Builders of small assembly machines ask us for a compact air-driven gripper for light parts. We want a double-acting parallel gripper with two jaws, sold without fingers.

1. Volume: 1,500 a year.
2. Total jaw travel under load: 11 mm, with both jaws moving equally about the centre.
3. At 6 bar, each jaw pushes outward with at least 19 N and inward with at least 15 N at its finger mounting, anywhere in the travel.
4. It carries a 0.15 kg part at 6 bar, on fingers reaching up to 40 mm from the middle of the jaw.
5. Supply: filtered air, 2.1 to 10.3 bar. It opens or closes within 0.1 s, and survives if the host's exhaust throttles are left open.
6. Largest envelope, jaws open: 60 mm long, 65 mm across the jaws, 36 mm high. Mass up to 140 g.
7. Both air ports are #10-32 UNF on one long face, for fittings with studs up to 4.3 mm under a 0.4 mm gasket.
8. Mounting: two #4 or M3 screws 18 mm apart from the port face, or #8-32 screws at the same spacing from the opposite face. The rear face takes two #6-32 screws and two 1/8 inch dowels on an 18 mm square.
9. Each finger takes two #6-32 UNC screws 6.35 mm apart and straddles a key 6.6 mm wide.
10. Our switch bracket uses two #4-40 screws 13 mm apart on the port face, and grooves 6.4 mm wide, 14.2 mm between centres. It reads a steel target at least 2 mm wide, 6 to 7.5 mm proud, moving at least 4 mm.
11. Customers may add a #10-32 screw at the front to limit opening.
12. Dry indoor use with light dust. Seals must be replaceable.

We machine, grind and do press work. Regular suppliers cast, mould, sinter, forge, heat-treat, plate and anodise, and catalogue parts are readily available.

**Design reasoning**

**What the grip asks of the piston**

The 19 N outward force at 6 bar sets the bore. The 10.3 bar limit sets the strength.

I choose a 12.7 mm bore and a 4.76 mm rod. At 6 bar the piston pushes with 0.6 × 126.7 = 76 N and pulls with 0.6 × 108.9 = 65 N. At 10.3 bar it pushes with 130 N. I allow 10 N for seal drag.

The 0.15 kg part weighs 1.5 N. The harder problem is the finger: a force 40 mm from the jaw tries to tip the jaw and jam it in its guide.

**One push, two opposite slides**

The cylinder lies lengthwise, and the jaws slide across the front of the body. Something between them must turn the motion through 90 degrees and keep the jaws in step.

| Choice | Option | Result at the brief's limits |
|---|---|---|
| Bore | 10 mm | 47 N push; 47/2 × 0.72 = 17 N a jaw even without drag: too weak |
| | 16 mm | Its 8 mm radius cuts into the mounting holes, whose inner walls lie 7.3 mm off centre |
| | **12.7 mm** | 66/2 × 0.72 = 24 N a jaw before linkage and guide friction |
| Drive | 45 degree wedge | Enough force, but needs 5.5 mm of piston stroke and undercut slopes on three pieces to pull as well as push |
| | **Two bell cranks** | 4.58 mm of stroke; plain forks, round tips and notches |
| Jaw guide | Each jaw on its own half | Only 12.7 − 5.5 = 7.2 mm of guide when open |
| | **Jaws overlapping, each right through the body** | About 25 mm of guide at both ends of travel |

The 0.72 is the lowest force ratio of the cranks over the stroke. The drive pin runs on a line 5 mm from each pivot, and the long arm is 7.2 mm.

**Guides long enough for a 40 mm finger**

With guide length L and friction 0.15, tipping adds 2 × 0.15 × 40/L to the drag. An inward force of 17 N at the key leaves 17/(1 + 0.48) = about 11.5 N at the fingertip with 25 mm of guide. With 7.2 mm it leaves 6 N, and two fingers at a friction of 0.1 then hold only 1.3 N, less than the part weighs.

Each jaw is therefore a bar 38.4 mm long that passes over the other jaw's head. Its tail stands 5.3 mm out of the body when closed and ends 0.3 mm inside when open. The second jaw is the same piece turned over.

The worst load comes at 10.3 bar near full opening, where the crank ratio reaches 1.193: 65.2 × 1.193 = 78 N a jaw before friction. The finger force and the lever tip lie 44 mm apart, so each end of the guide takes 78 × 44/24.4 = 140 N. The bar is narrowest beside the target pin's slot, 2.74 mm wide and 3.54 mm thick, less a 0.7 mm chamfer. There 140 N on a 12.2 mm lever gives about 420 MPa. Aluminium 6061 would yield, so the jaws are hardened alloy steel.

**Cranks above and below the rod**

One 2.5 mm pin through the rod drives both forks, which keeps the jaws centred. At 10.3 bar a fork carries up to 72 N. Its 1.32 mm prong, 2.8 mm thick, sees at most 72 × 1.92/0.81 = 170 MPa. Contact wear decides the material: hardened tool steel.

The forks also push sideways in opposite directions, 31 N each, 7.5 mm apart. The target pin runs in slots in both the top and bottom of the body and takes this twist. The same pin stands 6.8 mm proud as the switch target and moves 4.58 mm.

Play in pivots, forks and notches adds up to an estimated 0.22 mm a jaw. I draw the jaw stroke 5.64 mm instead of 5.5 mm to make up for it; the retaining ring's 0.10 mm end float adds about 0.12 mm.

**Air and stops inside a one-inch bar**

The cylinder is bored directly into the body. A 10 × 1.5 O-ring on the piston has 12% squeeze for low drag, and a U-cup seals the rod. The bore widens to 13 and 14 mm toward the rear, so the O-rings meet only their own lead-ins.

Each port feeds the bore through a 0.6 mm passage outside the piston seal's travel. These passages throttle the piston to an estimated 0.3 m/s on average if the host's throttles are open. The piston lands on the bore floor when open and on the rear plug when closed. The levers then stop the jaws and fingers.

The plug sees 1.03 × 132.7 = 137 N. On the ring groove's 0.3 mm step, less the ring's 3 mm gap, that is 137/12.6 = 11 MPa.

The rear port's drilled floor is 0.5 mm above the plug bore, so it cannot go deeper. That is why stud length matters.

**How 1,500 a year are made**

These are small machined batches.

| Piece | Material | Process | What it asks of the shape |
|---|---|---|---|
| Body | 6061-T6 | Sawn square bar, milled from four sides, hard anodised | Lever pocket open to the front; cylinder bored after the passages, removing their burrs |
| Cover | 6061-T6 | Milled in two set-ups, hard anodised | Screw pockets open outward |
| Jaw, 2 | 42CrMo4 | Milled, hardened, ground, nickel plated | Rounded roots; plain guide faces |
| Lever, 2 | O1 tool steel | Milled from strip, hardened, ground | One flat outline |
| Rod | Stainless 420 | Turned, cross-drilled, hardened, ground | Parallel cross holes |
| Piston | Stainless 303 | Turned, drilled | Groove, pilot and thread cut in one chucking |
| Bore plug | 6061-T6 | Turned, anodised | Round steps |
| Label | PET film | Die cut | Rounded corners |

Pins, screws, seals, the retaining ring and a nylon plug for the front #10-32 hole are bought. There are no cables; the host brings two air hoses and the switch bracket.

**Assembly and seal changes**

1. Grease and fit the rod seal from the rear.
2. Press both pins into the rod on the bench, then slide it in from the front.
3. Screw the piston on from the rear with a pin spanner. Fit the sealed plug and its ring.
4. With the piston back, slide each lever onto the drive pin and push its pivot in from the top. Close the pivot holes with set screws.
5. Grease the slides, lower in the jaws, and fit cover, centre plug and label.
6. Cycle at 2.1 bar and leak-test at 10.3 bar.

For service, the ring and plug come out first, then the piston unscrews. The rod leaves by the front once jaws and levers are out.

**Check against the brief**

| Need | Verdict |
|---|---|
| 1,500 a year | Not shown yet; the machine hours for 1,500 bodies and 3,000 jaws and levers have to be worked out |
| 11 mm loaded travel | To be tested; 2 × (5.64 + 0.12 − 0.22) = 11.1 mm expected, with the play estimated |
| 19 N outward, 15 N inward | To be tested; estimated minimum 19 and 17 N |
| 0.15 kg on 40 mm fingers | To be tested; 2 × 0.1 × 11.5 = 2.3 N against 1.5 N |
| 2.1 to 10.3 bar | To be tested; about 4 N a jaw expected at 2.1 bar |
| 0.1 s; open throttles | To be tested; 4.58 mm at 55 mm/s takes 0.083 s. With open throttles, the levers' load as they stop jaws and fingers must be worked out before release |
| Envelope | Met: 52.0 × 55.9 × 32.2 mm, open, against 60 × 65 × 36 mm |
| 140 g | Met by estimate, about 120 g from the drawn volumes |
| Ports, mountings, fingers, switch bracket and target | Met: 3.9 mm of full port thread for studs entering 4.3 − 0.4 = 3.9 mm; mounting holes and dowels at 18 mm; finger screws at 6.35 mm, key 6.6 mm; bracket screws at 13 mm, 6.4 mm grooves at 14.2 mm; target 2.5 mm wide, 6.8 mm proud, moving 4.58 mm against 4 mm |
| Front limiting screw | Met: threaded hole in line with the rod |
| Dry, light dust | To be tested; if dust clogs the grease, the jaw channel needs wipers |
| Replaceable seals | Met: the service steps above free all three |

The outward force has no reserve over its target; if it measures low, the cranks' long arm must be shortened. Friction grip on long fingers has a margin of only 1.5 at a friction of 0.1, so fast moves or oily parts need shorter, lined or form-fitting fingers. The full payload is not held at 2.1 bar. Nothing holds the jaws when air fails; whether the buyer can allow a dropped part is still to be asked. The slides have no wipers, which keeps drag low but leaves the grease exposed at the mouth.

design.py (build123d, millimetres) builds the pieces and their assembly, and ends with product, the parts list, where each made piece names the folder of its shop programs. Its other words: bodies: what moves as one, the first standing still; joins: how the copies of a body hold; joints: a tree, each at 0 in the pose drawn; flexible: thin and springy; stops: copies that meet at the end of a range; loops: pins that close a linkage; order: each copy with the way it comes from, and how far; show: about six seconds of the product at work; stands: false if it is held, hung or bolted down; mounted: what a wall, door or bench holds; along: threaded on before the wire is fixed; yearly: how many are made in a year; spec: the ratings, loads, sizes and flows of such a product; drives: what moves each axis; tools: tool points with their payload.

FILE: design.py
"""Miniature double-acting pneumatic parallel gripper: 12.7 bore, 11 total jaw travel, drawn closed.

Air at the rear port pushes the piston toward the cover. Its drive pin turns two bell cranks, which
slide the jaws outward; air at the front port closes them. Each jaw is a bar that runs right through
the body and over the other jaw's head, so that it is guided on the body's whole width.
The jaws lift out under the cover, and the piston unscrews from the rear, so the seals can be changed.
x runs from the cover seam to the rear face, the jaws slide along y, the ports look up.
"""
from collections import namedtuple
from math import asin, atan, cos, degrees, pi, radians, sin, sqrt, tan

from build123d import *


# Threads: major diameter, pitch, tap drill, countersink
Thread = namedtuple("Thread", "d pitch drill mouth")
UNF_10 = Thread(4.83, 25.4 / 32, 4.05, 5.0)  # #10-32 UNF
UNC_8 = Thread(4.17, 25.4 / 32, 3.45, 4.3)  # #8-32 UNC
UNC_6 = Thread(3.51, 25.4 / 32, 2.7, 3.9)  # #6-32 UNC
UNC_4 = Thread(2.84, 25.4 / 40, 2.25, 2.9)  # #4-40 UNC
M3 = Thread(3.0, 0.5, 2.5, 3.3)
M2_5 = Thread(2.5, 0.45, 2.05, 2.8)
EDGE, FINE_EDGE = 0.3, 0.2  # chamfers on outside edges and lead-ins

# Body: 1 inch square bar with two switch grooves; heights count from the cylinder's axis
BODY_L, BODY_W, BODY_H, BODY_R = 44.45, 25.4, 25.4, 0.4
AXIS_Z = 12.5
TOP, BOTTOM = BODY_H - AXIS_Z, -AXIS_Z
GROOVE_Y, GROOVE_W, GROOVE_DEPTH = 7.1, 6.4, 0.4
CHANNEL_DEPTH, CHANNEL_H = 12.5, 13.8
SLOT_X, RECESS_W, RECESS_DEPTH, SLOT_W = 9.9, 5.0, 1.5, 2.6  # target slot, by the centre of its round end

# Mounting faces
MOUNT_X, MOUNT_Y = 27.3, 9.0  # through holes for #4 or M3 screws, tapped #8-32 from below
HEAD_POCKET_W, HEAD_POCKET_DEPTH = 6.35, 3.8
MOUNT_THREAD = 7.0
FOOT_X = (17.6, 35.2)  # each has a #6-32 hole and a dowel hole
FOOT_HOLES = [(FOOT_X[0], MOUNT_Y), (FOOT_X[1], -MOUNT_Y)]
FOOT_THREAD, FOOT_DRILL = 5.5, 7.0
DOWEL_D, DOWEL_DEPTH = 3.175, 3.2  # for 1/8 inch dowels
DOWEL_DRILL, DOWEL_DRILLED, DOWEL_MOUTH = 3.0, 3.8, 3.7
REAR_HOLES = [(MOUNT_Y, -MOUNT_Y), (-MOUNT_Y, MOUNT_Y)]  # #6-32, y and z
REAR_DOWELS = [(MOUNT_Y, MOUNT_Y), (-MOUNT_Y, -MOUNT_Y)]
BRACKET_X = (20.7, 33.7)  # #4-40 for a switch bracket
BRACKET_THREAD, BRACKET_DRILL = 3.8, 4.8

# Air: #10-32 UNF ports, front and rear, for gasket fittings with studs to 4.3 (0.17 inch) under a 0.4 gasket
PORT_X = (27.3, 40.0)
PORT_THREAD, PORT_DRILL = 4.7, 5.9  # a bottoming tap with one pitch of lead leaves 3.9 of full thread
# The passages are throttles: they hold the piston under 0.4 m/s, so that the levers can stop jaws and fingers
PASSAGE_D, PASSAGE_X = 0.6, (27.8, 38.8)  # beyond the piston seal's travel

# Cylinder; it widens in steps to the rear, so that each seal is squeezed only by its own lead-in
BORE_D, BORE_FLOOR = 12.7, 27.2
ROD_GUIDE_D = 4.85  # No. 11 reamer; the anodising leaves 0.065 of play on the rod
ROD_SEAT_D, ROD_SEAT_W = 8.0, 2.6  # closed groove for a 5/16 inch U-cup, with room for the anodising
GLAND_D, GLAND_T = 6.8, 0.9  # the wall that keeps the cup in
ROD_SEAT_X = BORE_FLOOR - GLAND_T - ROD_SEAT_W
PLUG_BORE_D, PLUG_BORE_X = 13.0, 38.0  # the rear passage opens into this wider part
RING_BORE_D, PLUG_SHOULDER = 14.0, 42.6
RING_GROOVE_D, RING_GROOVE_W, RING_X = 14.6, 0.56, 43.1  # for a light spiral retaining ring in a 14 bore
BORE_LEAD, LEAD_ANGLE = 0.25, 30  # lead-ins for the seals
VENT_D, VENT_DEPTH, VENT_Z = 4.0, 0.3, 4.0  # lets the air under the piston's boss while it lies on the floor

# Linkage
JAW_TRAVEL = 5.5
JAW_STROKE = JAW_TRAVEL + 0.14  # with the ring's end float, it makes up for the play in the linkage
PIVOT_X, PIVOT_Y = 15.5, 5.0
PIVOT_D, PIVOT_L = 2.0, 18.0  # h6, a slip fit in the body
DRIVE_D, DRIVE_PIN_L = 2.5, 10.0
PIN_PLAY, FORK_PLAY, TIP_PLAY = 0.05, 0.06, 0.08  # in the lever's bore, its fork and the jaw's notch, with room for the quench and the nickel
KNOCK_OUT_D = 1.8
SET_SCREW_L, SET_SCREW_SINK = 3.0, 0.2
SET_THREAD, SET_DRILL = 3.9, 4.7
PIVOT_FOOT = TOP - GROOVE_DEPTH - SET_SCREW_SINK - SET_SCREW_L - PIVOT_L
PIVOT_STEP = PIVOT_FOOT + (PIVOT_D - sqrt(PIVOT_D ** 2 - KNOCK_OUT_D ** 2)) / 2  # the round end sits on the knock-out hole
DRIVE_X = 17.7  # when closed
TARGET_X, TARGET_D, TARGET_PROUD, TARGET_R = 8.8, 2.5, 6.8, 0.35
TARGET_L = 30.0  # it runs in both slots, which take the forks' twist as a couple and leave the rod free of side load
LONG_ARM, TIP_Y = 7.2, 4.4  # the lever tip stands TIP_Y off centre when closed
ARM_SHUT = degrees(asin((PIVOT_Y - TIP_Y) / LONG_ARM))
SWING = ARM_SHUT + degrees(asin((TIP_Y + JAW_STROKE - PIVOT_Y) / LONG_ARM))
FORK_SHUT = degrees(atan((DRIVE_X - PIVOT_X) / PIVOT_Y))
STROKE = DRIVE_X - PIVOT_X + PIVOT_Y * tan(radians(SWING - FORK_SHUT))
TIP_X = PIVOT_X - LONG_ARM * cos(radians(ARM_SHUT))

# Lever and its pocket in the body
LEVER_T, LEVER_Z = 2.8, 2.5
HUB_R, TIP_D, LEVER_FILLET = 2.6, 3.2, 1.3
ARM_AT_TIP, ARM_AT_HUB = (0.1, 1.1), (-1.5, 1.6)  # the long arm's inner and outer flank; it is necked to lean over the notch's inner wall
FORK_W, FORK_L, FORK_ROOT, FORK_R = DRIVE_D + FORK_PLAY, 6.2, 4.9, 0.6
FORK_ANGLE = FORK_SHUT - ARM_SHUT - 90  # from the lever's own +x; the long arm lies along -x
LEVER_MID = LEVER_Z + LEVER_T / 2
POCKET_FLOOR, POCKET_W, POCKET_R = 20.6, 6.0, 1.3
WING_Y, WING_H = 10.7, LEVER_T + 0.2  # wide enough for the lever to pass beside the drive pin
SHELF_X, SHELF_Y = 18.0, 7.2  # a step in the wing's floor: the lever's back lands on it, and slides along it onto the pin

# Jaw: x from its cover face; y and z from the cylinder's axis, for the near jaw when closed
JAW_PLAY = 0.03  # at each sliding face; hard anodising and nickel take up 0.01 to 0.02 of it
JAW_W = CHANNEL_DEPTH - 2 * JAW_PLAY
KEY_Y, KEY_W, KEY_H = 22.3, 6.6, 1.9
SHOULDER_Y, TAIL_Y = KEY_Y - KEY_H, 18.0
BAR_OUT, BAR_IN = CHANNEL_H / 2 - JAW_PLAY, KEY_W / 2 + JAW_PLAY
BAR_CHAMFER = 0.7
FINGER_PITCH = 6.35  # two #6-32 UNC holes
FINGER_THREAD, FINGER_DRILL = 6.4, 8.0
# The notch for the lever's tip is sunk from the bar's outer face, and leaves the head's sliding face whole
NOTCH_W, NOTCH_X, FLARE_X, FLARE_ANGLE = TIP_D + TIP_PLAY, 8.0, 10.55, 18
HEAD_Y, ROOT_R = 3.2, 0.5  # the head stops short of the rod; hardened roots are rounded
NOTCH_FLOOR = LEVER_Z - ROOT_R - 0.1
PIN_SLOT_W, OVERRUN = 2.9, 0.15  # the target pin's way outruns the stroke, so that only the piston meets a stop

# Cover
COVER_W, COVER_T, FLANGE_T, COVER_R = 24.8, 5.2, 1.7, 0.4
SCREW_OFFSET, CORNER_POCKET_R, SCREW_CLEAR = 9.6, 3.0, 3.2
SCREW_SPOTS = [(a * SCREW_OFFSET, b * SCREW_OFFSET) for a, b in ((1, 1), (-1, 1), (-1, -1), (1, -1))]
SCREW_L, SCREW_THREAD, SCREW_DRILL = 8.0, 7.3, 8.5
SCREW_HEAD_D, SCREW_HEAD_H, SCREW_HEAD_R = 5.5, 3.0, 0.6
KNURLS, KNURL_W, KNURL_L = 40, 0.12, 1.5
SCREW_SOCKET, SET_SOCKET = (2.5, 1.65, 3.0), (1.3, 1.2, 1.7)  # across flats, depth, countersink
STOPPER_HEAD_D, STOPPER_HEAD_H = 8.7, 2.3  # the centre plug, in the travel adjuster's hole
STOPPER_L = 4.76  # #10-32 UNF; it carries no load
STOPPER_SLOT_W, STOPPER_SLOT_DEPTH, STOPPER_TURN = 1.3, 1.2, 18

# Piston: z from the face of its boss
PISTON_X = BORE_FLOOR + STROKE
PISTON_D, PISTON_L = 12.6, 8.2
BOSS_D, BOSS_L = 10.0, 1.2  # lands on the bore's floor and leaves the front passage open
STOP_D, STOP_L = 4.8, 2.0  # lands on the bore plug and leaves the rear passage open
PISTON_RING = (10.0, 1.5)  # O-ring: bore, cord; squeezed 12% in the anodised bore, for low drag
PISTON_GROOVE_D, PISTON_GROOVE_W, PISTON_GROOVE_Z = 10.05, 2.0, 3.5
PILOT_D, PILOT_L, PILOT_ANGLE = 4.8, 1.5, 60  # centres it on the rod; one cone countersinks pilot and thread
PISTON_THREAD, PISTON_DRILL = 4.75, 5.5  # M3, blind, so that no air passes the piston
SPANNER_D, SPANNER_DEPTH, SPANNER_PITCH = 1.6, 1.5, 6.8  # two holes for a pin spanner

# Rod: z from its nose
ROD_D, ROD_CHAMFER, NOSE_X = 4.76, 0.5, 5.8
ROD_L = PISTON_X + PILOT_L - NOSE_X
ROD_LEAD_L, ROD_LEAD_ANGLE = 0.8, 20  # a cone that spreads the seal's lip
ROD_LEAD = ROD_LEAD_L * tan(radians(ROD_LEAD_ANGLE))
STUD_L, RELIEF_D, RELIEF_R = 4.0, 2.3, 0.5  # M3, for the piston
PIN_PRESS = 0.02
CROSS_HOLES = [(TARGET_X - NOSE_X, TARGET_D - PIN_PRESS), (DRIVE_X - NOSE_X, DRIVE_D - PIN_PRESS)]  # z, diameter

# Rod seal
ROD_SEAL_H, HEEL_H, HEEL_PLAY = 2.4, 1.1, 0.05
LIP_H, LIP_W, LIP_SQUEEZE = 2.0, 0.6, 0.12

# Bore plug: z from its inner face
PLUG_X = PISTON_X + PISTON_L
PLUG_PLAY = 0.08
PLUG_D, PLUG_FLANGE_D = PLUG_BORE_D - PLUG_PLAY, RING_BORE_D - PLUG_PLAY
PLUG_HEAD_L, PLUG_RING_Z = PLUG_SHOULDER - PLUG_X, RING_X - PLUG_X
PLUG_HUB_D, PLUG_L = 9.0, BODY_L - FINE_EDGE - PLUG_X  # a hub to grip, which stays under the rear mounting face
PLUG_RING = (11.0, 1.0)  # squeezed 18%
PLUG_GROOVE_D, PLUG_GROOVE_W, PLUG_GROOVE_Z = 11.35, 1.3, 1.45
PLUG_EDGE = 0.15
PULLER_THREAD, PULLER_DRILL = 2.3, 3.1  # M3, to draw the plug for repair
RING_T, RING_W, RING_GAP = 0.46, 1.4, 3.0
RING_NOTCH_D, RING_NOTCH_ANGLE = 1.4, 20  # for prising it out

# Label, left blank
LABEL_L, LABEL_W, LABEL_T, LABEL_R = 25.4, 12.4, 0.1, 0.8
LABEL_X, LABEL_Z = 28.8, -1.0

UP = (Align.CENTER, Align.CENTER, Align.MIN)
DOWN = (Align.CENTER, Align.CENTER, Align.MAX)


def tapped_hole(thread, depth, drilled, angle=90):
    """A countersunk, tapped blind hole at each current location."""
    CounterSinkHole(thread.d / 2, thread.mouth / 2, depth, angle)
    Hole(thread.drill / 2, drilled)


def dowel_hole():
    CounterSinkHole(DOWEL_D / 2, DOWEL_MOUTH / 2, DOWEL_DEPTH, 90)
    Hole(DOWEL_DRILL / 2, DOWEL_DRILLED)


def lever_pocket(reach):
    """A way for the rod, with a wing for each lever: the upper one toward +y, the lower one toward -y."""
    with BuildSketch() as pocket:
        Rectangle(POCKET_W, 2 * LEVER_MID + WING_H)
        with Locations((reach / 2, LEVER_MID), (-reach / 2, -LEVER_MID)):
            Rectangle(reach, WING_H)
        fillet([v for v in pocket.vertices() if abs(v.X) > reach - 1 or v.X * v.Y < 0 and abs(v.X) > 1], POCKET_R)
    return pocket.sketch


def lead_in(x, d, size=BORE_LEAD):
    """The two corners of a cone that opens a bore of diameter d toward the rear, at x."""
    return (x, d / 2 + size), (x - size / tan(radians(LEAD_ANGLE)), d / 2)


def make_body():
    top = Plane.XY.offset(TOP)
    under = Plane((0, 0, BOTTOM), x_dir=(1, 0, 0), z_dir=(0, 0, -1))  # its y is the body's -y
    front = Plane((0, 0, 0), x_dir=(0, -1, 0), z_dir=(-1, 0, 0))
    rear = Plane.YZ.offset(BODY_L)
    wings, pocket = lever_pocket(WING_Y), lever_pocket(SHELF_Y)
    with BuildPart() as body:
        with BuildSketch(Plane.YZ):
            with Locations((0, (TOP + BOTTOM) / 2)):
                RectangleRounded(BODY_W, BODY_H, BODY_R)
        extrude(amount=BODY_L)
        chamfer(body.edges().filter_by(Axis.X, reverse=True), EDGE)
        with Locations((BODY_L / 2, GROOVE_Y, TOP), (BODY_L / 2, -GROOVE_Y, TOP)):
            Box(BODY_L, GROOVE_W, GROOVE_DEPTH, align=DOWN, mode=Mode.SUBTRACT)

        # Jaw channel and lever pocket
        with BuildSketch(Plane.XZ):
            Polygon((0, 0), (0, CHANNEL_H / 2 + EDGE), (EDGE, CHANNEL_H / 2), (CHANNEL_DEPTH, CHANNEL_H / 2), (CHANNEL_DEPTH, 0), align=None)
            mirror(about=Plane.XZ)
        extrude(amount=BODY_W / 2, both=True, mode=Mode.SUBTRACT)
        extrude(Plane.YZ * wings, SHELF_X, dir=(1, 0, 0), mode=Mode.SUBTRACT)
        chamfer(body.faces().filter_by(Axis.X).filter_by_position(Axis.X, CHANNEL_DEPTH - 1, CHANNEL_DEPTH + 1)[0].inner_wires().edges(), EDGE)
        extrude(Plane.YZ * pocket, POCKET_FLOOR, dir=(1, 0, 0), mode=Mode.SUBTRACT)
        with Locations(front), Locations(*SCREW_SPOTS):
            tapped_hole(M3, SCREW_THREAD, SCREW_DRILL)

        # From the rear: ring groove, plug bore, cylinder, the rod seal's groove, and the rod guide with its lead-in
        with BuildSketch():
            Polygon(
                (POCKET_FLOOR, 0), (BODY_L, 0), *lead_in(BODY_L, RING_BORE_D, FINE_EDGE),
                (RING_X + RING_GROOVE_W, RING_BORE_D / 2), (RING_X + RING_GROOVE_W, RING_GROOVE_D / 2),
                (RING_X, RING_GROOVE_D / 2), (RING_X, RING_BORE_D / 2), (PLUG_SHOULDER, RING_BORE_D / 2),
                *lead_in(PLUG_SHOULDER, PLUG_BORE_D), *lead_in(PLUG_BORE_X, BORE_D, (PLUG_BORE_D - BORE_D) / 2),
                (BORE_FLOOR, BORE_D / 2), *lead_in(BORE_FLOOR, GLAND_D),
                (ROD_SEAT_X + ROD_SEAT_W, GLAND_D / 2), (ROD_SEAT_X + ROD_SEAT_W, ROD_SEAT_D / 2), (ROD_SEAT_X, ROD_SEAT_D / 2),
                (ROD_SEAT_X, ROD_GUIDE_D / 2), (POCKET_FLOOR + EDGE, ROD_GUIDE_D / 2), (POCKET_FLOOR, ROD_GUIDE_D / 2 + EDGE), align=None)
        revolve(axis=Axis.X, mode=Mode.SUBTRACT)
        with Locations(Plane.YZ.offset(BORE_FLOOR)), Locations((0, VENT_Z)):
            Hole(VENT_D / 2, VENT_DEPTH)

        # Rear mounting face
        with Locations(rear):
            with Locations(*REAR_HOLES):
                tapped_hole(UNC_6, FOOT_THREAD, FOOT_DRILL)
            with Locations(*REAR_DOWELS):
                dowel_hole()

        # Top face: ports with their passages, bracket holes, pivots, through holes
        with Locations(top):
            with Locations(*[(x, 0) for x in PORT_X]):
                tapped_hole(UNF_10, PORT_THREAD, PORT_DRILL)
            with Locations(*[(x, 0) for x in PASSAGE_X]):
                Hole(PASSAGE_D / 2, TOP)
            with Locations(*[(x, 0) for x in BRACKET_X]):
                tapped_hole(UNC_4, BRACKET_THREAD, BRACKET_DRILL)
            with Locations((PIVOT_X, PIVOT_Y, -GROOVE_DEPTH), (PIVOT_X, -PIVOT_Y, -GROOVE_DEPTH)):
                tapped_hole(M2_5, SET_THREAD, SET_DRILL)
            with Locations((PIVOT_X, PIVOT_Y), (PIVOT_X, -PIVOT_Y)):
                Hole(PIVOT_D / 2, TOP - PIVOT_STEP)
                Hole(KNOCK_OUT_D / 2, BODY_H)
            with Locations((MOUNT_X, MOUNT_Y), (MOUNT_X, -MOUNT_Y)):
                Hole(UNC_8.drill / 2, BODY_H)

        # Head pockets, open to the sides
        with BuildSketch(top):
            for side in (1, -1):
                SlotCenterPoint((MOUNT_X, side * BODY_W / 2), (MOUNT_X, side * MOUNT_Y), HEAD_POCKET_W)
        extrude(amount=-HEAD_POCKET_DEPTH, mode=Mode.SUBTRACT)

        # Target slots in their recesses: the pin runs in both and keeps the rod from turning
        with BuildSketch(top, under):
            SlotCenterToCenter(2 * SLOT_X, RECESS_W)
        extrude(amount=-RECESS_DEPTH, mode=Mode.SUBTRACT)
        with BuildSketch(top):
            SlotCenterToCenter(2 * SLOT_X, SLOT_W)
        extrude(amount=-BODY_H, mode=Mode.SUBTRACT)

        # Bottom mounting face
        with Locations(under):
            with Locations((MOUNT_X, MOUNT_Y), (MOUNT_X, -MOUNT_Y)):
                tapped_hole(UNC_8, MOUNT_THREAD, MOUNT_THREAD)
            with Locations(*[(x, -y) for x, y in FOOT_HOLES]):
                tapped_hole(UNC_6, FOOT_THREAD, FOOT_DRILL)
            with Locations(*[(x, 0) for x in FOOT_X]):
                dowel_hole()
    return body.part


def lever_notch():
    """The room for the lever's long arm in the jaw"""
    flare = NOTCH_W / 2 + (JAW_W + 2 - FLARE_X) * tan(radians(FLARE_ANGLE))
    with BuildSketch() as notch:
        with Locations((0, -TIP_Y)):
            Polygon((NOTCH_X, -NOTCH_W / 2), (FLARE_X, -NOTCH_W / 2), (JAW_W + 2, -flare),
                    (JAW_W + 2, NOTCH_W / 2), (NOTCH_X, NOTCH_W / 2), align=None)
        with Locations((NOTCH_X, -TIP_Y)):
            Circle(NOTCH_W / 2)
    return notch.sketch


def pin_slot():
    """The way of the target pin and the lever's fork through the jaw's bar, open to the rear so that the jaw lifts off"""
    shut, rear = TARGET_X - JAW_PLAY, JAW_W + 1
    with BuildSketch() as slot:
        Polygon((shut, -OVERRUN), (rear, -OVERRUN), (rear, JAW_STROKE), (shut - STROKE, JAW_STROKE), align=None)
        offset(amount=PIN_SLOT_W / 2)
    return slot.sketch


def make_jaw():
    """Two equal jaws overlap: the second is the first turned over about the cylinder's axis."""
    outline, slot = lever_notch(), pin_slot()
    with BuildPart() as notch:
        extrude(Pos(Z=-NOTCH_FLOOR) * outline, CHANNEL_H, dir=(0, 0, -1))
        fillet(notch.edges().group_by(Axis.Z)[-1], ROOT_R)
    with BuildPart() as jaw:
        # Guide bar, and the head that ends in the finger's key
        with Locations((0, -SHOULDER_Y, -BAR_OUT)):
            Box(JAW_W, SHOULDER_Y + TAIL_Y, BAR_OUT - BAR_IN, align=Align.MIN)
        chamfer(jaw.faces().sort_by(Axis.Z)[0].edges(), BAR_CHAMFER)
        with Locations((0, -KEY_Y, -BAR_IN)):
            Box(JAW_W, KEY_Y - HEAD_Y, BAR_IN + KEY_W / 2, align=Align.MIN)
        chamfer(jaw.edges().group_by(Axis.Y)[0] + jaw.edges().group_by(Axis.Y)[-1].sort_by(Axis.Z)[-1:], FINE_EDGE)
        fillet([e for e in jaw.edges() if (e.center() - Vector(JAW_W / 2, -HEAD_Y, -BAR_IN)).length < EDGE], ROOT_R)
        fillet([e for e in jaw.edges().filter_by(Axis.Z) if e.center().Z < -BAR_IN], FINE_EDGE)
        with Locations(Plane.XZ.offset(KEY_Y)), Locations((JAW_W / 2, 0)), GridLocations(FINGER_PITCH, 0, 2, 1):
            tapped_hole(UNC_6, FINGER_THREAD, FINGER_DRILL)
        add(notch.part, mode=Mode.SUBTRACT)
        extrude(slot, CHANNEL_H, dir=(0, 0, -1), mode=Mode.SUBTRACT)
        # The notch's inner wall ends where the lever's arm leans over it
        with Locations((FLARE_X, -TIP_Y, ROOT_R - BAR_IN)):
            Box(JAW_W, TIP_Y, CHANNEL_H, align=(Align.MIN, Align.MIN, Align.MAX), mode=Mode.SUBTRACT)
    return jaw.part


def lever_outline():
    with BuildSketch() as outline:
        Circle(HUB_R)
        Polygon(*[(0, y) for y in ARM_AT_HUB], *[(-LONG_ARM, y) for y in reversed(ARM_AT_TIP)], align=None)
        with Locations((-LONG_ARM, 0)):
            Circle(TIP_D / 2)
        # The fork's front flank runs on into the long arm
        Polygon((-HUB_R / 3, -HUB_R), (FORK_L, -HUB_R), (FORK_L, HUB_R), (0, HUB_R), rotation=FORK_ANGLE, align=None)
        fillet([v for v in outline.vertices() if -LONG_ARM < v.X < -HUB_R / 2], LEVER_FILLET)
        fillet(outline.vertices().sort_by(Axis.Y)[:2], FORK_R)
    return outline.sketch


def make_lever():
    """A bell crank: a fork for the drive pin, and a round tip for the jaw's notch"""
    outline = lever_outline()
    with BuildPart() as lever:
        extrude(outline, LEVER_T)
        with BuildSketch(Plane.XY.rotated((0, 0, FORK_ANGLE))):
            SlotCenterPoint((FORK_L, 0), (FORK_ROOT, 0), FORK_W)
            with Locations((FORK_L, 0)):  # lead-in for the drive pin
                RegularPolygon(FORK_W / 2 + EDGE, 4)
        extrude(amount=LEVER_T, mode=Mode.SUBTRACT)
        chamfer(lever.edges().group_by(Axis.Z)[-1], FINE_EDGE)
        # Either face may look up, so both have a lead-in for the pivot
        with Locations(Plane.XY.offset(LEVER_T), -Plane.XY):
            CounterSinkHole((PIVOT_D + PIN_PLAY) / 2, (PIVOT_D + PIN_PLAY) / 2 + EDGE, LEVER_T, 90)
    return lever.part


def cover_face():
    """The cover's outer face, between the four pockets for the screw heads."""
    with BuildSketch() as face:
        Rectangle(COVER_W, COVER_W)
        with Locations(*[(a + a / abs(a) * CORNER_POCKET_R, b + b / abs(b) * CORNER_POCKET_R) for a, b in SCREW_SPOTS]):
            RectangleRounded(4 * CORNER_POCKET_R, 4 * CORNER_POCKET_R, CORNER_POCKET_R, mode=Mode.SUBTRACT)
    return face.sketch


def make_cover():
    """z runs outward from the face that the jaws slide on."""
    face = cover_face()
    with BuildPart() as cover:
        with BuildSketch():
            RectangleRounded(COVER_W, COVER_W, COVER_R)
        extrude(amount=FLANGE_T)
        extrude(face, COVER_T, dir=(0, 0, 1))
        chamfer(cover.edges().group_by(Axis.Z)[0] + cover.edges().group_by(Axis.Z)[-1], FINE_EDGE)
        with Locations(*SCREW_SPOTS):
            Hole(SCREW_CLEAR / 2)
        with Locations((0, 0, COVER_T)):
            tapped_hole(UNF_10, COVER_T, COVER_T)
    return cover.part


def make_rod():
    """It takes both pins on the bench, and goes in from the cover end"""
    with BuildPart() as rod:
        Cylinder(ROD_D / 2, ROD_L - ROD_LEAD_L, align=UP)
        chamfer(rod.edges().sort_by(Axis.Z)[0], ROD_CHAMFER)
        with Locations((0, 0, ROD_L)):
            Cone(ROD_D / 2, ROD_D / 2 - ROD_LEAD, ROD_LEAD_L, align=DOWN)
        with Locations((0, 0, ROD_L)):
            Cylinder(M3.d / 2, STUD_L, align=UP)
        chamfer(rod.edges().sort_by(Axis.Z)[-1], EDGE)
        with BuildSketch(Plane.XZ):
            SlotCenterPoint((ROD_D / 2, ROD_L + RELIEF_R), (RELIEF_D / 2 + RELIEF_R, ROD_L + RELIEF_R), 2 * RELIEF_R)
        revolve(axis=Axis.Z, mode=Mode.SUBTRACT)
        for z, d in CROSS_HOLES:
            with Locations(Plane((-ROD_D / 2, 0, z), z_dir=(-1, 0, 0))):
                CounterSinkHole(d / 2, d / 2 + EDGE, 2 * ROD_D, 90)
    return rod.part


def make_piston():
    """Screwed onto the rod from the rear"""
    with BuildPart() as piston:
        Cylinder(BOSS_D / 2, BOSS_L, align=UP)
        with Locations((0, 0, BOSS_L)):
            Cylinder(PISTON_D / 2, PISTON_L - STOP_L - BOSS_L, align=UP)
        chamfer([e for e in piston.edges().filter_by(GeomType.CIRCLE) if e.radius > BOSS_D / 2 + 1], EDGE)
        with Locations((0, 0, PISTON_L)):
            Cylinder(STOP_D / 2, STOP_L, align=DOWN)
        chamfer(piston.edges().sort_by(Axis.Z)[-1], FINE_EDGE)
        with BuildSketch(Plane.XZ):
            with Locations((PISTON_GROOVE_D / 2, PISTON_GROOVE_Z)):
                Rectangle(PISTON_D, PISTON_GROOVE_W, align=(Align.MIN, Align.CENTER))
        revolve(axis=Axis.Z, mode=Mode.SUBTRACT)
        with Locations(-Plane.XY):
            CounterSinkHole(PILOT_D / 2, M3.mouth / 2 + PILOT_L * tan(radians(PILOT_ANGLE / 2)), PILOT_L, PILOT_ANGLE)
        with Locations(-Plane.XY.offset(PILOT_L)):
            tapped_hole(M3, PISTON_THREAD, PISTON_DRILL, PILOT_ANGLE)
        with Locations((0, 0, PISTON_L - STOP_L)), GridLocations(SPANNER_PITCH, 0, 2, 1):
            Hole(SPANNER_D / 2, SPANNER_DEPTH)
    return piston.part


def make_bore_plug():
    """The piston's rear stop. Reversed, it stands on its flange and covers the ring's groove, so it goes in one way only"""
    with BuildPart() as plug:
        Cylinder(PLUG_D / 2, PLUG_HEAD_L, align=UP)
        chamfer(plug.edges().sort_by(Axis.Z)[0], PLUG_EDGE)
        with Locations((0, 0, PLUG_HEAD_L)):
            Cylinder(PLUG_FLANGE_D / 2, PLUG_RING_Z - PLUG_HEAD_L, align=UP)
        with Locations((0, 0, PLUG_L)):
            Cylinder(PLUG_HUB_D / 2, PLUG_L - PLUG_RING_Z, align=DOWN)
        chamfer(plug.edges().sort_by(Axis.Z)[-1], PLUG_EDGE)
        with BuildSketch(Plane.XZ):
            with Locations((PLUG_GROOVE_D / 2, PLUG_GROOVE_Z)):
                Rectangle(PLUG_D, PLUG_GROOVE_W, align=(Align.MIN, Align.CENTER))
        revolve(axis=Axis.Z, mode=Mode.SUBTRACT)
        with Locations((0, 0, PLUG_L)):
            tapped_hole(M3, PULLER_THREAD, PULLER_DRILL)
    return plug.part


def make_label():
    with BuildPart() as label:
        with BuildSketch():
            RectangleRounded(LABEL_L, LABEL_W, LABEL_R)
        extrude(amount=LABEL_T)
    return label.part


# Bought parts


def make_cover_screw():
    """ISO 4762, with a knurled head."""
    with BuildPart() as screw:
        Cylinder(SCREW_HEAD_D / 2, SCREW_HEAD_H, align=UP)
        fillet(screw.edges().sort_by(Axis.Z)[-1], SCREW_HEAD_R)
        chamfer(screw.edges().sort_by(Axis.Z)[0], FINE_EDGE)
        with BuildSketch(Plane.XY.offset(SCREW_HEAD_R)):
            with PolarLocations(SCREW_HEAD_D / 2, KNURLS):
                Rectangle(KNURL_W, KNURL_W, rotation=45)
        extrude(amount=KNURL_L, mode=Mode.SUBTRACT)
        with BuildSketch(Plane.XY.offset(SCREW_HEAD_H)):
            RegularPolygon(SCREW_SOCKET[0] / 2, 6, major_radius=False)
        extrude(amount=-SCREW_SOCKET[1], mode=Mode.SUBTRACT)
        with Locations((0, 0, SCREW_HEAD_H)):
            Cone(0, SCREW_SOCKET[2] / 2, SCREW_SOCKET[2] / 2, align=DOWN, mode=Mode.SUBTRACT)
        Cylinder(M3.d / 2, SCREW_L, align=DOWN)
        chamfer(screw.edges().sort_by(Axis.Z)[0], EDGE)
    return screw.part


def make_set_screw():
    with BuildPart() as screw:
        Cylinder(M2_5.d / 2, SET_SCREW_L, align=DOWN)
        chamfer(screw.edges().sort_by(Axis.Z)[0], EDGE)
        chamfer(screw.edges().sort_by(Axis.Z)[-1], FINE_EDGE)
        with BuildSketch():
            RegularPolygon(SET_SOCKET[0] / 2, 6, major_radius=False)
        extrude(amount=-SET_SOCKET[1], mode=Mode.SUBTRACT)
        Cone(0, SET_SOCKET[2] / 2, SET_SOCKET[2] / 2, align=DOWN, mode=Mode.SUBTRACT)
    return screw.part


def make_centre_plug():
    with BuildPart() as screw:
        Cylinder(STOPPER_HEAD_D / 2, STOPPER_HEAD_H, align=UP)
        fillet(screw.edges().sort_by(Axis.Z)[-1], EDGE)
        with Locations((0, 0, STOPPER_HEAD_H)):
            Box(STOPPER_HEAD_D, STOPPER_SLOT_W, STOPPER_SLOT_DEPTH, align=DOWN, mode=Mode.SUBTRACT)
        Cylinder(UNF_10.d / 2, STOPPER_L, align=DOWN)
        chamfer(screw.edges().sort_by(Axis.Z)[0], EDGE)
    return screw.part


def make_pivot_pin():
    """Its round end finds the lever's bore"""
    with BuildPart() as pin:
        with Locations((0, 0, PIVOT_D / 2)):
            Cylinder(PIVOT_D / 2, PIVOT_L - PIVOT_D / 2, align=UP)
            chamfer(pin.edges().sort_by(Axis.Z)[-1], FINE_EDGE)
            Sphere(PIVOT_D / 2, arc_size2=0, align=DOWN)
    return pin.part


def make_drive_pin():
    with BuildPart() as pin:
        Cylinder(DRIVE_D / 2, DRIVE_PIN_L, align=UP)
        chamfer(pin.edges().filter_by(GeomType.CIRCLE), FINE_EDGE)
    return pin.part


def make_target_pin():
    with BuildPart() as pin:
        Cylinder(TARGET_D / 2, TARGET_L, align=UP)
        chamfer(pin.edges().sort_by(Axis.Z)[0], EDGE)
        fillet(pin.edges().sort_by(Axis.Z)[-1], TARGET_R)
    return pin.part


def o_ring(bore, cord):
    with BuildPart() as ring:
        Torus((bore + cord) / 2, cord / 2)
    return ring.part


def make_piston_seal():
    return o_ring(*PISTON_RING)


def make_plug_seal():
    return o_ring(*PLUG_RING)


def make_rod_seal():
    """A U-cup, heel on z = 0, with its lips drawn as they stand before fitting"""
    inner, outer = ROD_D / 2, ROD_SEAT_D / 2
    with BuildPart() as seal:
        with BuildSketch(Plane.XZ):
            Polygon((inner + HEEL_PLAY, 0), (outer - HEEL_PLAY, 0), (outer + LIP_SQUEEZE, LIP_H), (outer - LIP_W / 2, ROD_SEAL_H),
                    (outer - LIP_W, HEEL_H), (inner + LIP_W, HEEL_H), (inner + LIP_W / 2, ROD_SEAL_H), (inner - LIP_SQUEEZE, LIP_H), align=None)
        revolve(axis=Axis.Z)
    return seal.part


def make_retaining_ring():
    """One turn of flat wire, as it sits in its groove"""
    outer = RING_GROOVE_D / 2
    with BuildPart() as ring:
        with BuildSketch():
            Circle(outer)
            Circle(outer - RING_W, mode=Mode.SUBTRACT)
            with Locations((outer, 0)):
                Rectangle(outer, RING_GAP, mode=Mode.SUBTRACT)
            with PolarLocations(outer, 1, RING_NOTCH_ANGLE):
                Circle(RING_NOTCH_D / 2, mode=Mode.SUBTRACT)
        extrude(amount=RING_T)
    return ring.part


def rearward(x):
    """On the cylinder's axis, with the piece's z toward the rear."""
    return Location((x, 0, AXIS_Z), (0, 90, 0))


def forward(x, y=0.0, z=0.0, turn=0.0):
    """With the piece's z toward the cover."""
    return Location((x, y, AXIS_Z + z), (0, -90, turn))

if __name__ == "__main__":
    jaw, lever, screw, pivot, set_screw = make_jaw(), make_lever(), make_cover_screw(), make_pivot_pin(), make_set_screw()
    upper, lower = Location((0, 0, AXIS_Z)), Location((0, 0, AXIS_Z), (180, 0, 0))
    jaw_place = Location((JAW_PLAY, 0, 0))
    lever_place = Location((PIVOT_X, PIVOT_Y, LEVER_Z), (0, 0, ARM_SHUT))
    assembly = Compound(children=[
        upper * make_body(),  # Body-1
        forward(0) * make_cover(),  # Cover-1
        upper * jaw_place * jaw,  # Jaw-1
        lower * jaw_place * jaw,  # Jaw-2
        upper * lever_place * lever,  # Lever-1
        lower * lever_place * lever,  # Lever-2
        rearward(NOSE_X) * make_rod(),  # Rod-1
        rearward(PISTON_X) * make_piston(),  # Piston-1
        rearward(PISTON_X + PISTON_GROOVE_Z) * make_piston_seal(),  # Piston seal-1
        rearward(ROD_SEAT_X) * make_rod_seal(),  # Rod seal-1
        rearward(PLUG_X) * make_bore_plug(),  # Bore plug-1
        rearward(PLUG_X + PLUG_GROOVE_Z) * make_plug_seal(),  # Plug seal-1
        rearward(RING_X) * make_retaining_ring(),  # Retaining ring-1
        Location((DRIVE_X, 0, AXIS_Z - DRIVE_PIN_L / 2)) * make_drive_pin(),  # Drive pin-1
        Location((TARGET_X, 0, BODY_H + TARGET_PROUD - TARGET_L)) * make_target_pin(),  # Target pin-1
        *[Location((PIVOT_X, y, AXIS_Z + PIVOT_FOOT)) * pivot for y in (PIVOT_Y, -PIVOT_Y)],  # Pivot pin
        *[Location((PIVOT_X, y, AXIS_Z + PIVOT_FOOT + PIVOT_L + SET_SCREW_L)) * set_screw for y in (PIVOT_Y, -PIVOT_Y)],  # Set screw
        *[forward(-FLANGE_T, y, z) * screw for y, z in SCREW_SPOTS],  # Cover screw
        forward(-COVER_T, turn=-STOPPER_TURN) * make_centre_plug(),  # Centre plug-1
        Location((LABEL_X, -BODY_W / 2, AXIS_Z + LABEL_Z), (90, 0, 0)) * make_label(),  # Label-1
    ])

WORK_BAR, MOST_BAR = 6.0, 10.3
BORE_AREA = pi * BORE_D ** 2 / 4
PUSH, MOST_PUSH = round(WORK_BAR / 10 * BORE_AREA), round(MOST_BAR / 10 * BORE_AREA)  # N
GRIP = 19  # N at each jaw: the least opening force over the stroke at 6 bar, after friction
MOST_GRIP = round(MOST_PUSH / 2 * STROKE / JAW_STROKE)  # N at each jaw: the mean over the stroke, before friction
FINGER_L = 40.0  # the longest finger, from the jaw's middle
X, Y, Z = [1, 0, 0], [0, 1, 0], [0, 0, 1]
FRONT, NEAR, BELOW = [-1, 0, 0], [0, -1, 0], [0, 0, -1]
FORK_WAY = (sin(radians(FORK_SHUT)), cos(radians(FORK_SHUT)))
# A lever's way out: along its fork off the drive pin, forward out of its wing, and aslant past the target pin
FORK_SLIDE, WING_SLIDE, LEVER_OUT = 2.0, 3.5, 16.0
LEVER_WAYS = [[[-FORK_SLIDE * FORK_WAY[0], side * FORK_SLIDE * FORK_WAY[1], 0], [-WING_SLIDE, 0, 0], [-LEVER_OUT, side * LEVER_OUT, 0]] for side in (1, -1)]
COVER_SCREWS = [f"Cover screw-{k}" for k in range(1, len(SCREW_SPOTS) + 1)]
SET_SCREWS = ["Set screw-1", "Set screw-2"]

product = {
    "name": "Pneumatic parallel gripper, 12.7 bore, 11 travel",
    "yearly": 1500,
    "pieces": {
        "Body": {"folder": "body", "material": "aluminium 6061-T6", "finish": "#3b3536 anodised"},
        "Cover": {"folder": "cover", "material": "aluminium 6061-T6", "finish": "#3b3536 anodised"},
        "Jaw": {"folder": "jaw", "material": "alloy steel 42CrMo4", "finish": "nickel"},
        "Lever": {"folder": "lever", "material": "tool steel O1", "finish": "steel"},
        "Rod": {"folder": "rod", "material": "stainless steel 420", "finish": "stainless steel",
                "threads": [{"male": True, "d": M3.d, "pitch": M3.pitch, "from": [0, 0, ROD_L + 2 * RELIEF_R], "to": [0, 0, ROD_L + STUD_L]}]},
        "Piston": {"folder": "piston", "material": "stainless steel 303", "finish": "stainless steel",
                   "threads": [{"male": False, "d": M3.d, "pitch": M3.pitch, "from": [0, 0, PILOT_L], "to": [0, 0, PILOT_L + PISTON_THREAD]}]},
        "Bore plug": {"folder": "bore_plug", "material": "aluminium 6061-T6", "finish": "#3b3536 anodised"},
        "Label": {"folder": "label", "material": "PET", "finish": "#f3efed plastic"},
        "Cover screw": {"bought": "ISO4762 M3x8", "finish": "blackened steel"},
        "Set screw": {"bought": "ISO4026 M2.5x3", "finish": "blackened steel"},
        "Pivot pin": {"bought": "hardened dowel pin 2 x 18, h6, one end round", "material": "bearing steel 100Cr6", "finish": "steel", "grams": 0.43},
        "Drive pin": {"bought": "hardened dowel pin 2.5 x 10, ISO 8734, m6", "material": "bearing steel 100Cr6", "finish": "steel", "grams": 0.38},
        "Target pin": {"bought": "hardened stainless dowel pin 2.5 x 30, ISO 8734, m6", "material": "stainless steel 420", "finish": "steel", "grams": 1.13},
        "Centre plug": {"bought": "slotted blanking screw #10-32 x 3/16, head 8.7 x 2.3, black nylon", "material": "PA6", "finish": "black plastic", "grams": 0.3,
                        "threads": [{"male": True, "d": UNF_10.d, "pitch": UNF_10.pitch, "from": [0, 0, 0], "to": [0, 0, -STOPPER_L]}]},
        "Piston seal": {"bought": "ORING 10x1.5", "material": "rubber NBR"},
        "Plug seal": {"bought": "ORING 11x1", "material": "rubber NBR"},
        "Rod seal": {"bought": "low-friction pneumatic U-cup rod seal 3/16 x 5/16 x 3/32, NBR 70 Shore A", "material": "rubber NBR", "finish": "black rubber", "grams": 0.1},
        "Retaining ring": {"bought": "internal spiral retaining ring, light single turn, for a 14 bore, 1.4 x 0.46", "material": "spring steel", "finish": "blackened steel", "grams": 0.19, "flexible": True},
    },
    "bodies": {
        "frame": ["Body-1"],
        "piston": ["Piston-1", "Piston seal-1", "Rod-1", "Drive pin-1", "Target pin-1"],
        "upper lever": ["Lever-1"],
        "lower lever": ["Lever-2"],
        "near jaw": ["Jaw-1"],
        "far jaw": ["Jaw-2"],
    },
    "joins": [
        ["Drive pin-1", "Rod-1", "press"],
        ["Target pin-1", "Rod-1", "press"],
        ["Retaining ring-1", "Body-1", "snap"],
        ["Label-1", "Body-1", "glue"],
        # Piston at 0.4 N m, cover screws at 0.8 N m, set screws only until they touch the pivots.
        ["Piston-1", "Rod-1", "glue"],
        *[[screw, "Body-1", "glue"] for screw in COVER_SCREWS + SET_SCREWS],
    ],
    "joints": [
        {"name": "piston", "type": "slide", "on": "frame", "moves": "piston", "at": [BORE_FLOOR, 0, AXIS_Z], "axis": FRONT, "range": [0, STROKE]},
        {"name": "upper lever", "type": "hinge", "on": "frame", "moves": "upper lever", "at": [PIVOT_X, PIVOT_Y, AXIS_Z + LEVER_MID], "axis": BELOW, "range": [0, SWING]},
        {"name": "lower lever", "type": "hinge", "on": "frame", "moves": "lower lever", "at": [PIVOT_X, -PIVOT_Y, AXIS_Z - LEVER_MID], "axis": Z, "range": [0, SWING]},
        {"name": "near jaw", "type": "slide", "on": "frame", "moves": "near jaw", "at": [CHANNEL_DEPTH / 2, -BODY_W / 2, AXIS_Z], "axis": NEAR, "range": [0, JAW_STROKE]},
        {"name": "far jaw", "type": "slide", "on": "frame", "moves": "far jaw", "at": [CHANNEL_DEPTH / 2, BODY_W / 2, AXIS_Z], "axis": Y, "range": [0, JAW_STROKE]},
    ],
    "loops": [
        {"between": ["upper lever", "piston"], "type": "slot", "at": [DRIVE_X, 0, AXIS_Z + LEVER_MID], "axis": Z, "along": [FORK_WAY[0], -FORK_WAY[1], 0]},
        {"between": ["lower lever", "piston"], "type": "slot", "at": [DRIVE_X, 0, AXIS_Z - LEVER_MID], "axis": Z, "along": [FORK_WAY[0], FORK_WAY[1], 0]},
        {"between": ["far jaw", "upper lever"], "type": "slot", "at": [TIP_X, TIP_Y, AXIS_Z + LEVER_MID], "axis": Z, "along": X},
        {"between": ["near jaw", "lower lever"], "type": "slot", "at": [TIP_X, -TIP_Y, AXIS_Z - LEVER_MID], "axis": Z, "along": X},
    ],
    "stops": [
        {"joint": "piston", "at": 0, "between": ["Piston-1", "Bore plug-1"]},
        {"joint": "piston", "at": STROKE, "between": ["Piston-1", "Body-1"]},
    ],
    # The only supply is air at 2.1 to 10.3 bar from the host's 5/2 valve: the rear port opens, the front port closes.
    # Two meter-out throttles on the host set the speed. At 6 bar the piston pushes with 76 N and pulls with 65 N, less 10 N of seal drag:
    # after friction, each jaw opens with 19 to 26 N and closes with 17 to 23 N at its key, and with about 12 N at the end of a 40 finger.
    "drives": [{"joint": "piston", "by": ["Body-1", "Piston-1"], "rated": PUSH, "peak": MOST_PUSH, "speed": 55}],
    "tools": [{"on": "Jaw-1", "at": [CHANNEL_DEPTH / 2, -KEY_Y, AXIS_Z], "payload_kg": 0.15}],
    # Greased for life as it is put together: bore, rod and seals with pneumatic petroleum grease;
    # pivots, forks, lever tips, target slots and every sliding face of jaws, channel and cover with NLGI 2 high-pressure grease
    "order": [
        {"put": ["Body-1"]},
        {"put": ["Rod seal-1"], "from": X, "travel": 25},
        {"group": "rod", "steps": [{"put": ["Rod-1"]}, {"put": ["Drive pin-1", "Target pin-1"], "from": Z, "travel": 15}]},
        {"put": ["@rod"], "from": FRONT, "travel": 40},
        {"group": "piston", "steps": [{"put": ["Piston-1"]}, {"put": ["Piston seal-1"], "from": X, "travel": 7}]},
        {"put": ["@piston"], "from": X, "travel": 20},
        {"group": "plug", "steps": [{"put": ["Bore plug-1"]}, {"put": ["Plug seal-1"], "from": FRONT, "travel": 5}]},
        {"put": ["@plug"], "from": X, "travel": 12},
        {"put": ["Retaining ring-1"], "from": X, "travel": 6},
        # With the piston on its rear stop, one gripper holds a lever by its tip and slides it along the wing's shelf onto the drive pin.
        # The fork's root stops it within 0.6 of its place, and the pivot's round end, pushed in by the other, draws it home
        {"put": ["Lever-1"], "path": LEVER_WAYS[0]},
        {"put": ["Pivot pin-1"], "from": Z, "travel": 25},
        {"put": ["Lever-2"], "path": LEVER_WAYS[1]},
        {"put": ["Pivot pin-2"], "from": Z, "travel": 25},
        {"put": SET_SCREWS, "from": Z, "travel": 8},
        {"put": ["Jaw-1"], "from": FRONT, "travel": 16},
        {"put": ["Jaw-2"], "from": FRONT, "travel": 16},
        {"put": ["Cover-1"], "from": FRONT, "travel": 10},
        {"put": COVER_SCREWS, "from": FRONT, "travel": 16},
        {"put": ["Centre plug-1"], "from": FRONT, "travel": 8},
        {"put": ["Label-1"], "from": NEAR, "travel": 12},
    ],
    "show": [
        {"move": {"piston": STROKE}, "seconds": 1.5},
        {"move": {"piston": 0}, "seconds": 1.5},
        {"move": {"piston": STROKE}, "seconds": 0.8},
        {"move": {"piston": 0}, "seconds": 0.8},
        {"move": {"piston": STROKE}, "seconds": 0.7},
        {"move": {"piston": 0}, "seconds": 0.7},
    ],
    "stands": False,
    "mounted": ["Body-1"],
    "spec": {
        "size": [52.0, 44.6, 32.2],
        "grams": 110,
        "work": [{"drive": "piston", "by": "fluid", "out": jaw, "travel": JAW_TRAVEL, "newtons": GRIP, "rated": PUSH} for jaw in ("near jaw", "far jaw")],
        "loads": [{"in": "Body-1", "bar": MOST_BAR},
                  *[{"on": jaw, "newtons": MOST_GRIP, "way": [0, side, 0], "at": [CHANNEL_DEPTH / 2 - FINGER_L, side * KEY_Y, AXIS_Z]} for jaw, side in (("Jaw-1", -1), ("Jaw-2", 1))]],
        "flows": [{"of": "air", "bar": MOST_BAR, "in": [port, 0, BODY_H - 1], "out": [passage, 0, AXIS_Z + BORE_D / 2 - 0.6], "bore": PASSAGE_D}
                  for port, passage in zip(PORT_X, PASSAGE_X)],
        "mates": [["Body-1", "10-32 UNF"], ["Body-1", f"holes {2 * MOUNT_Y:g}"], ["Jaw-1", "6-32 UNC"], ["Jaw-2", "6-32 UNC"]],
    },
}
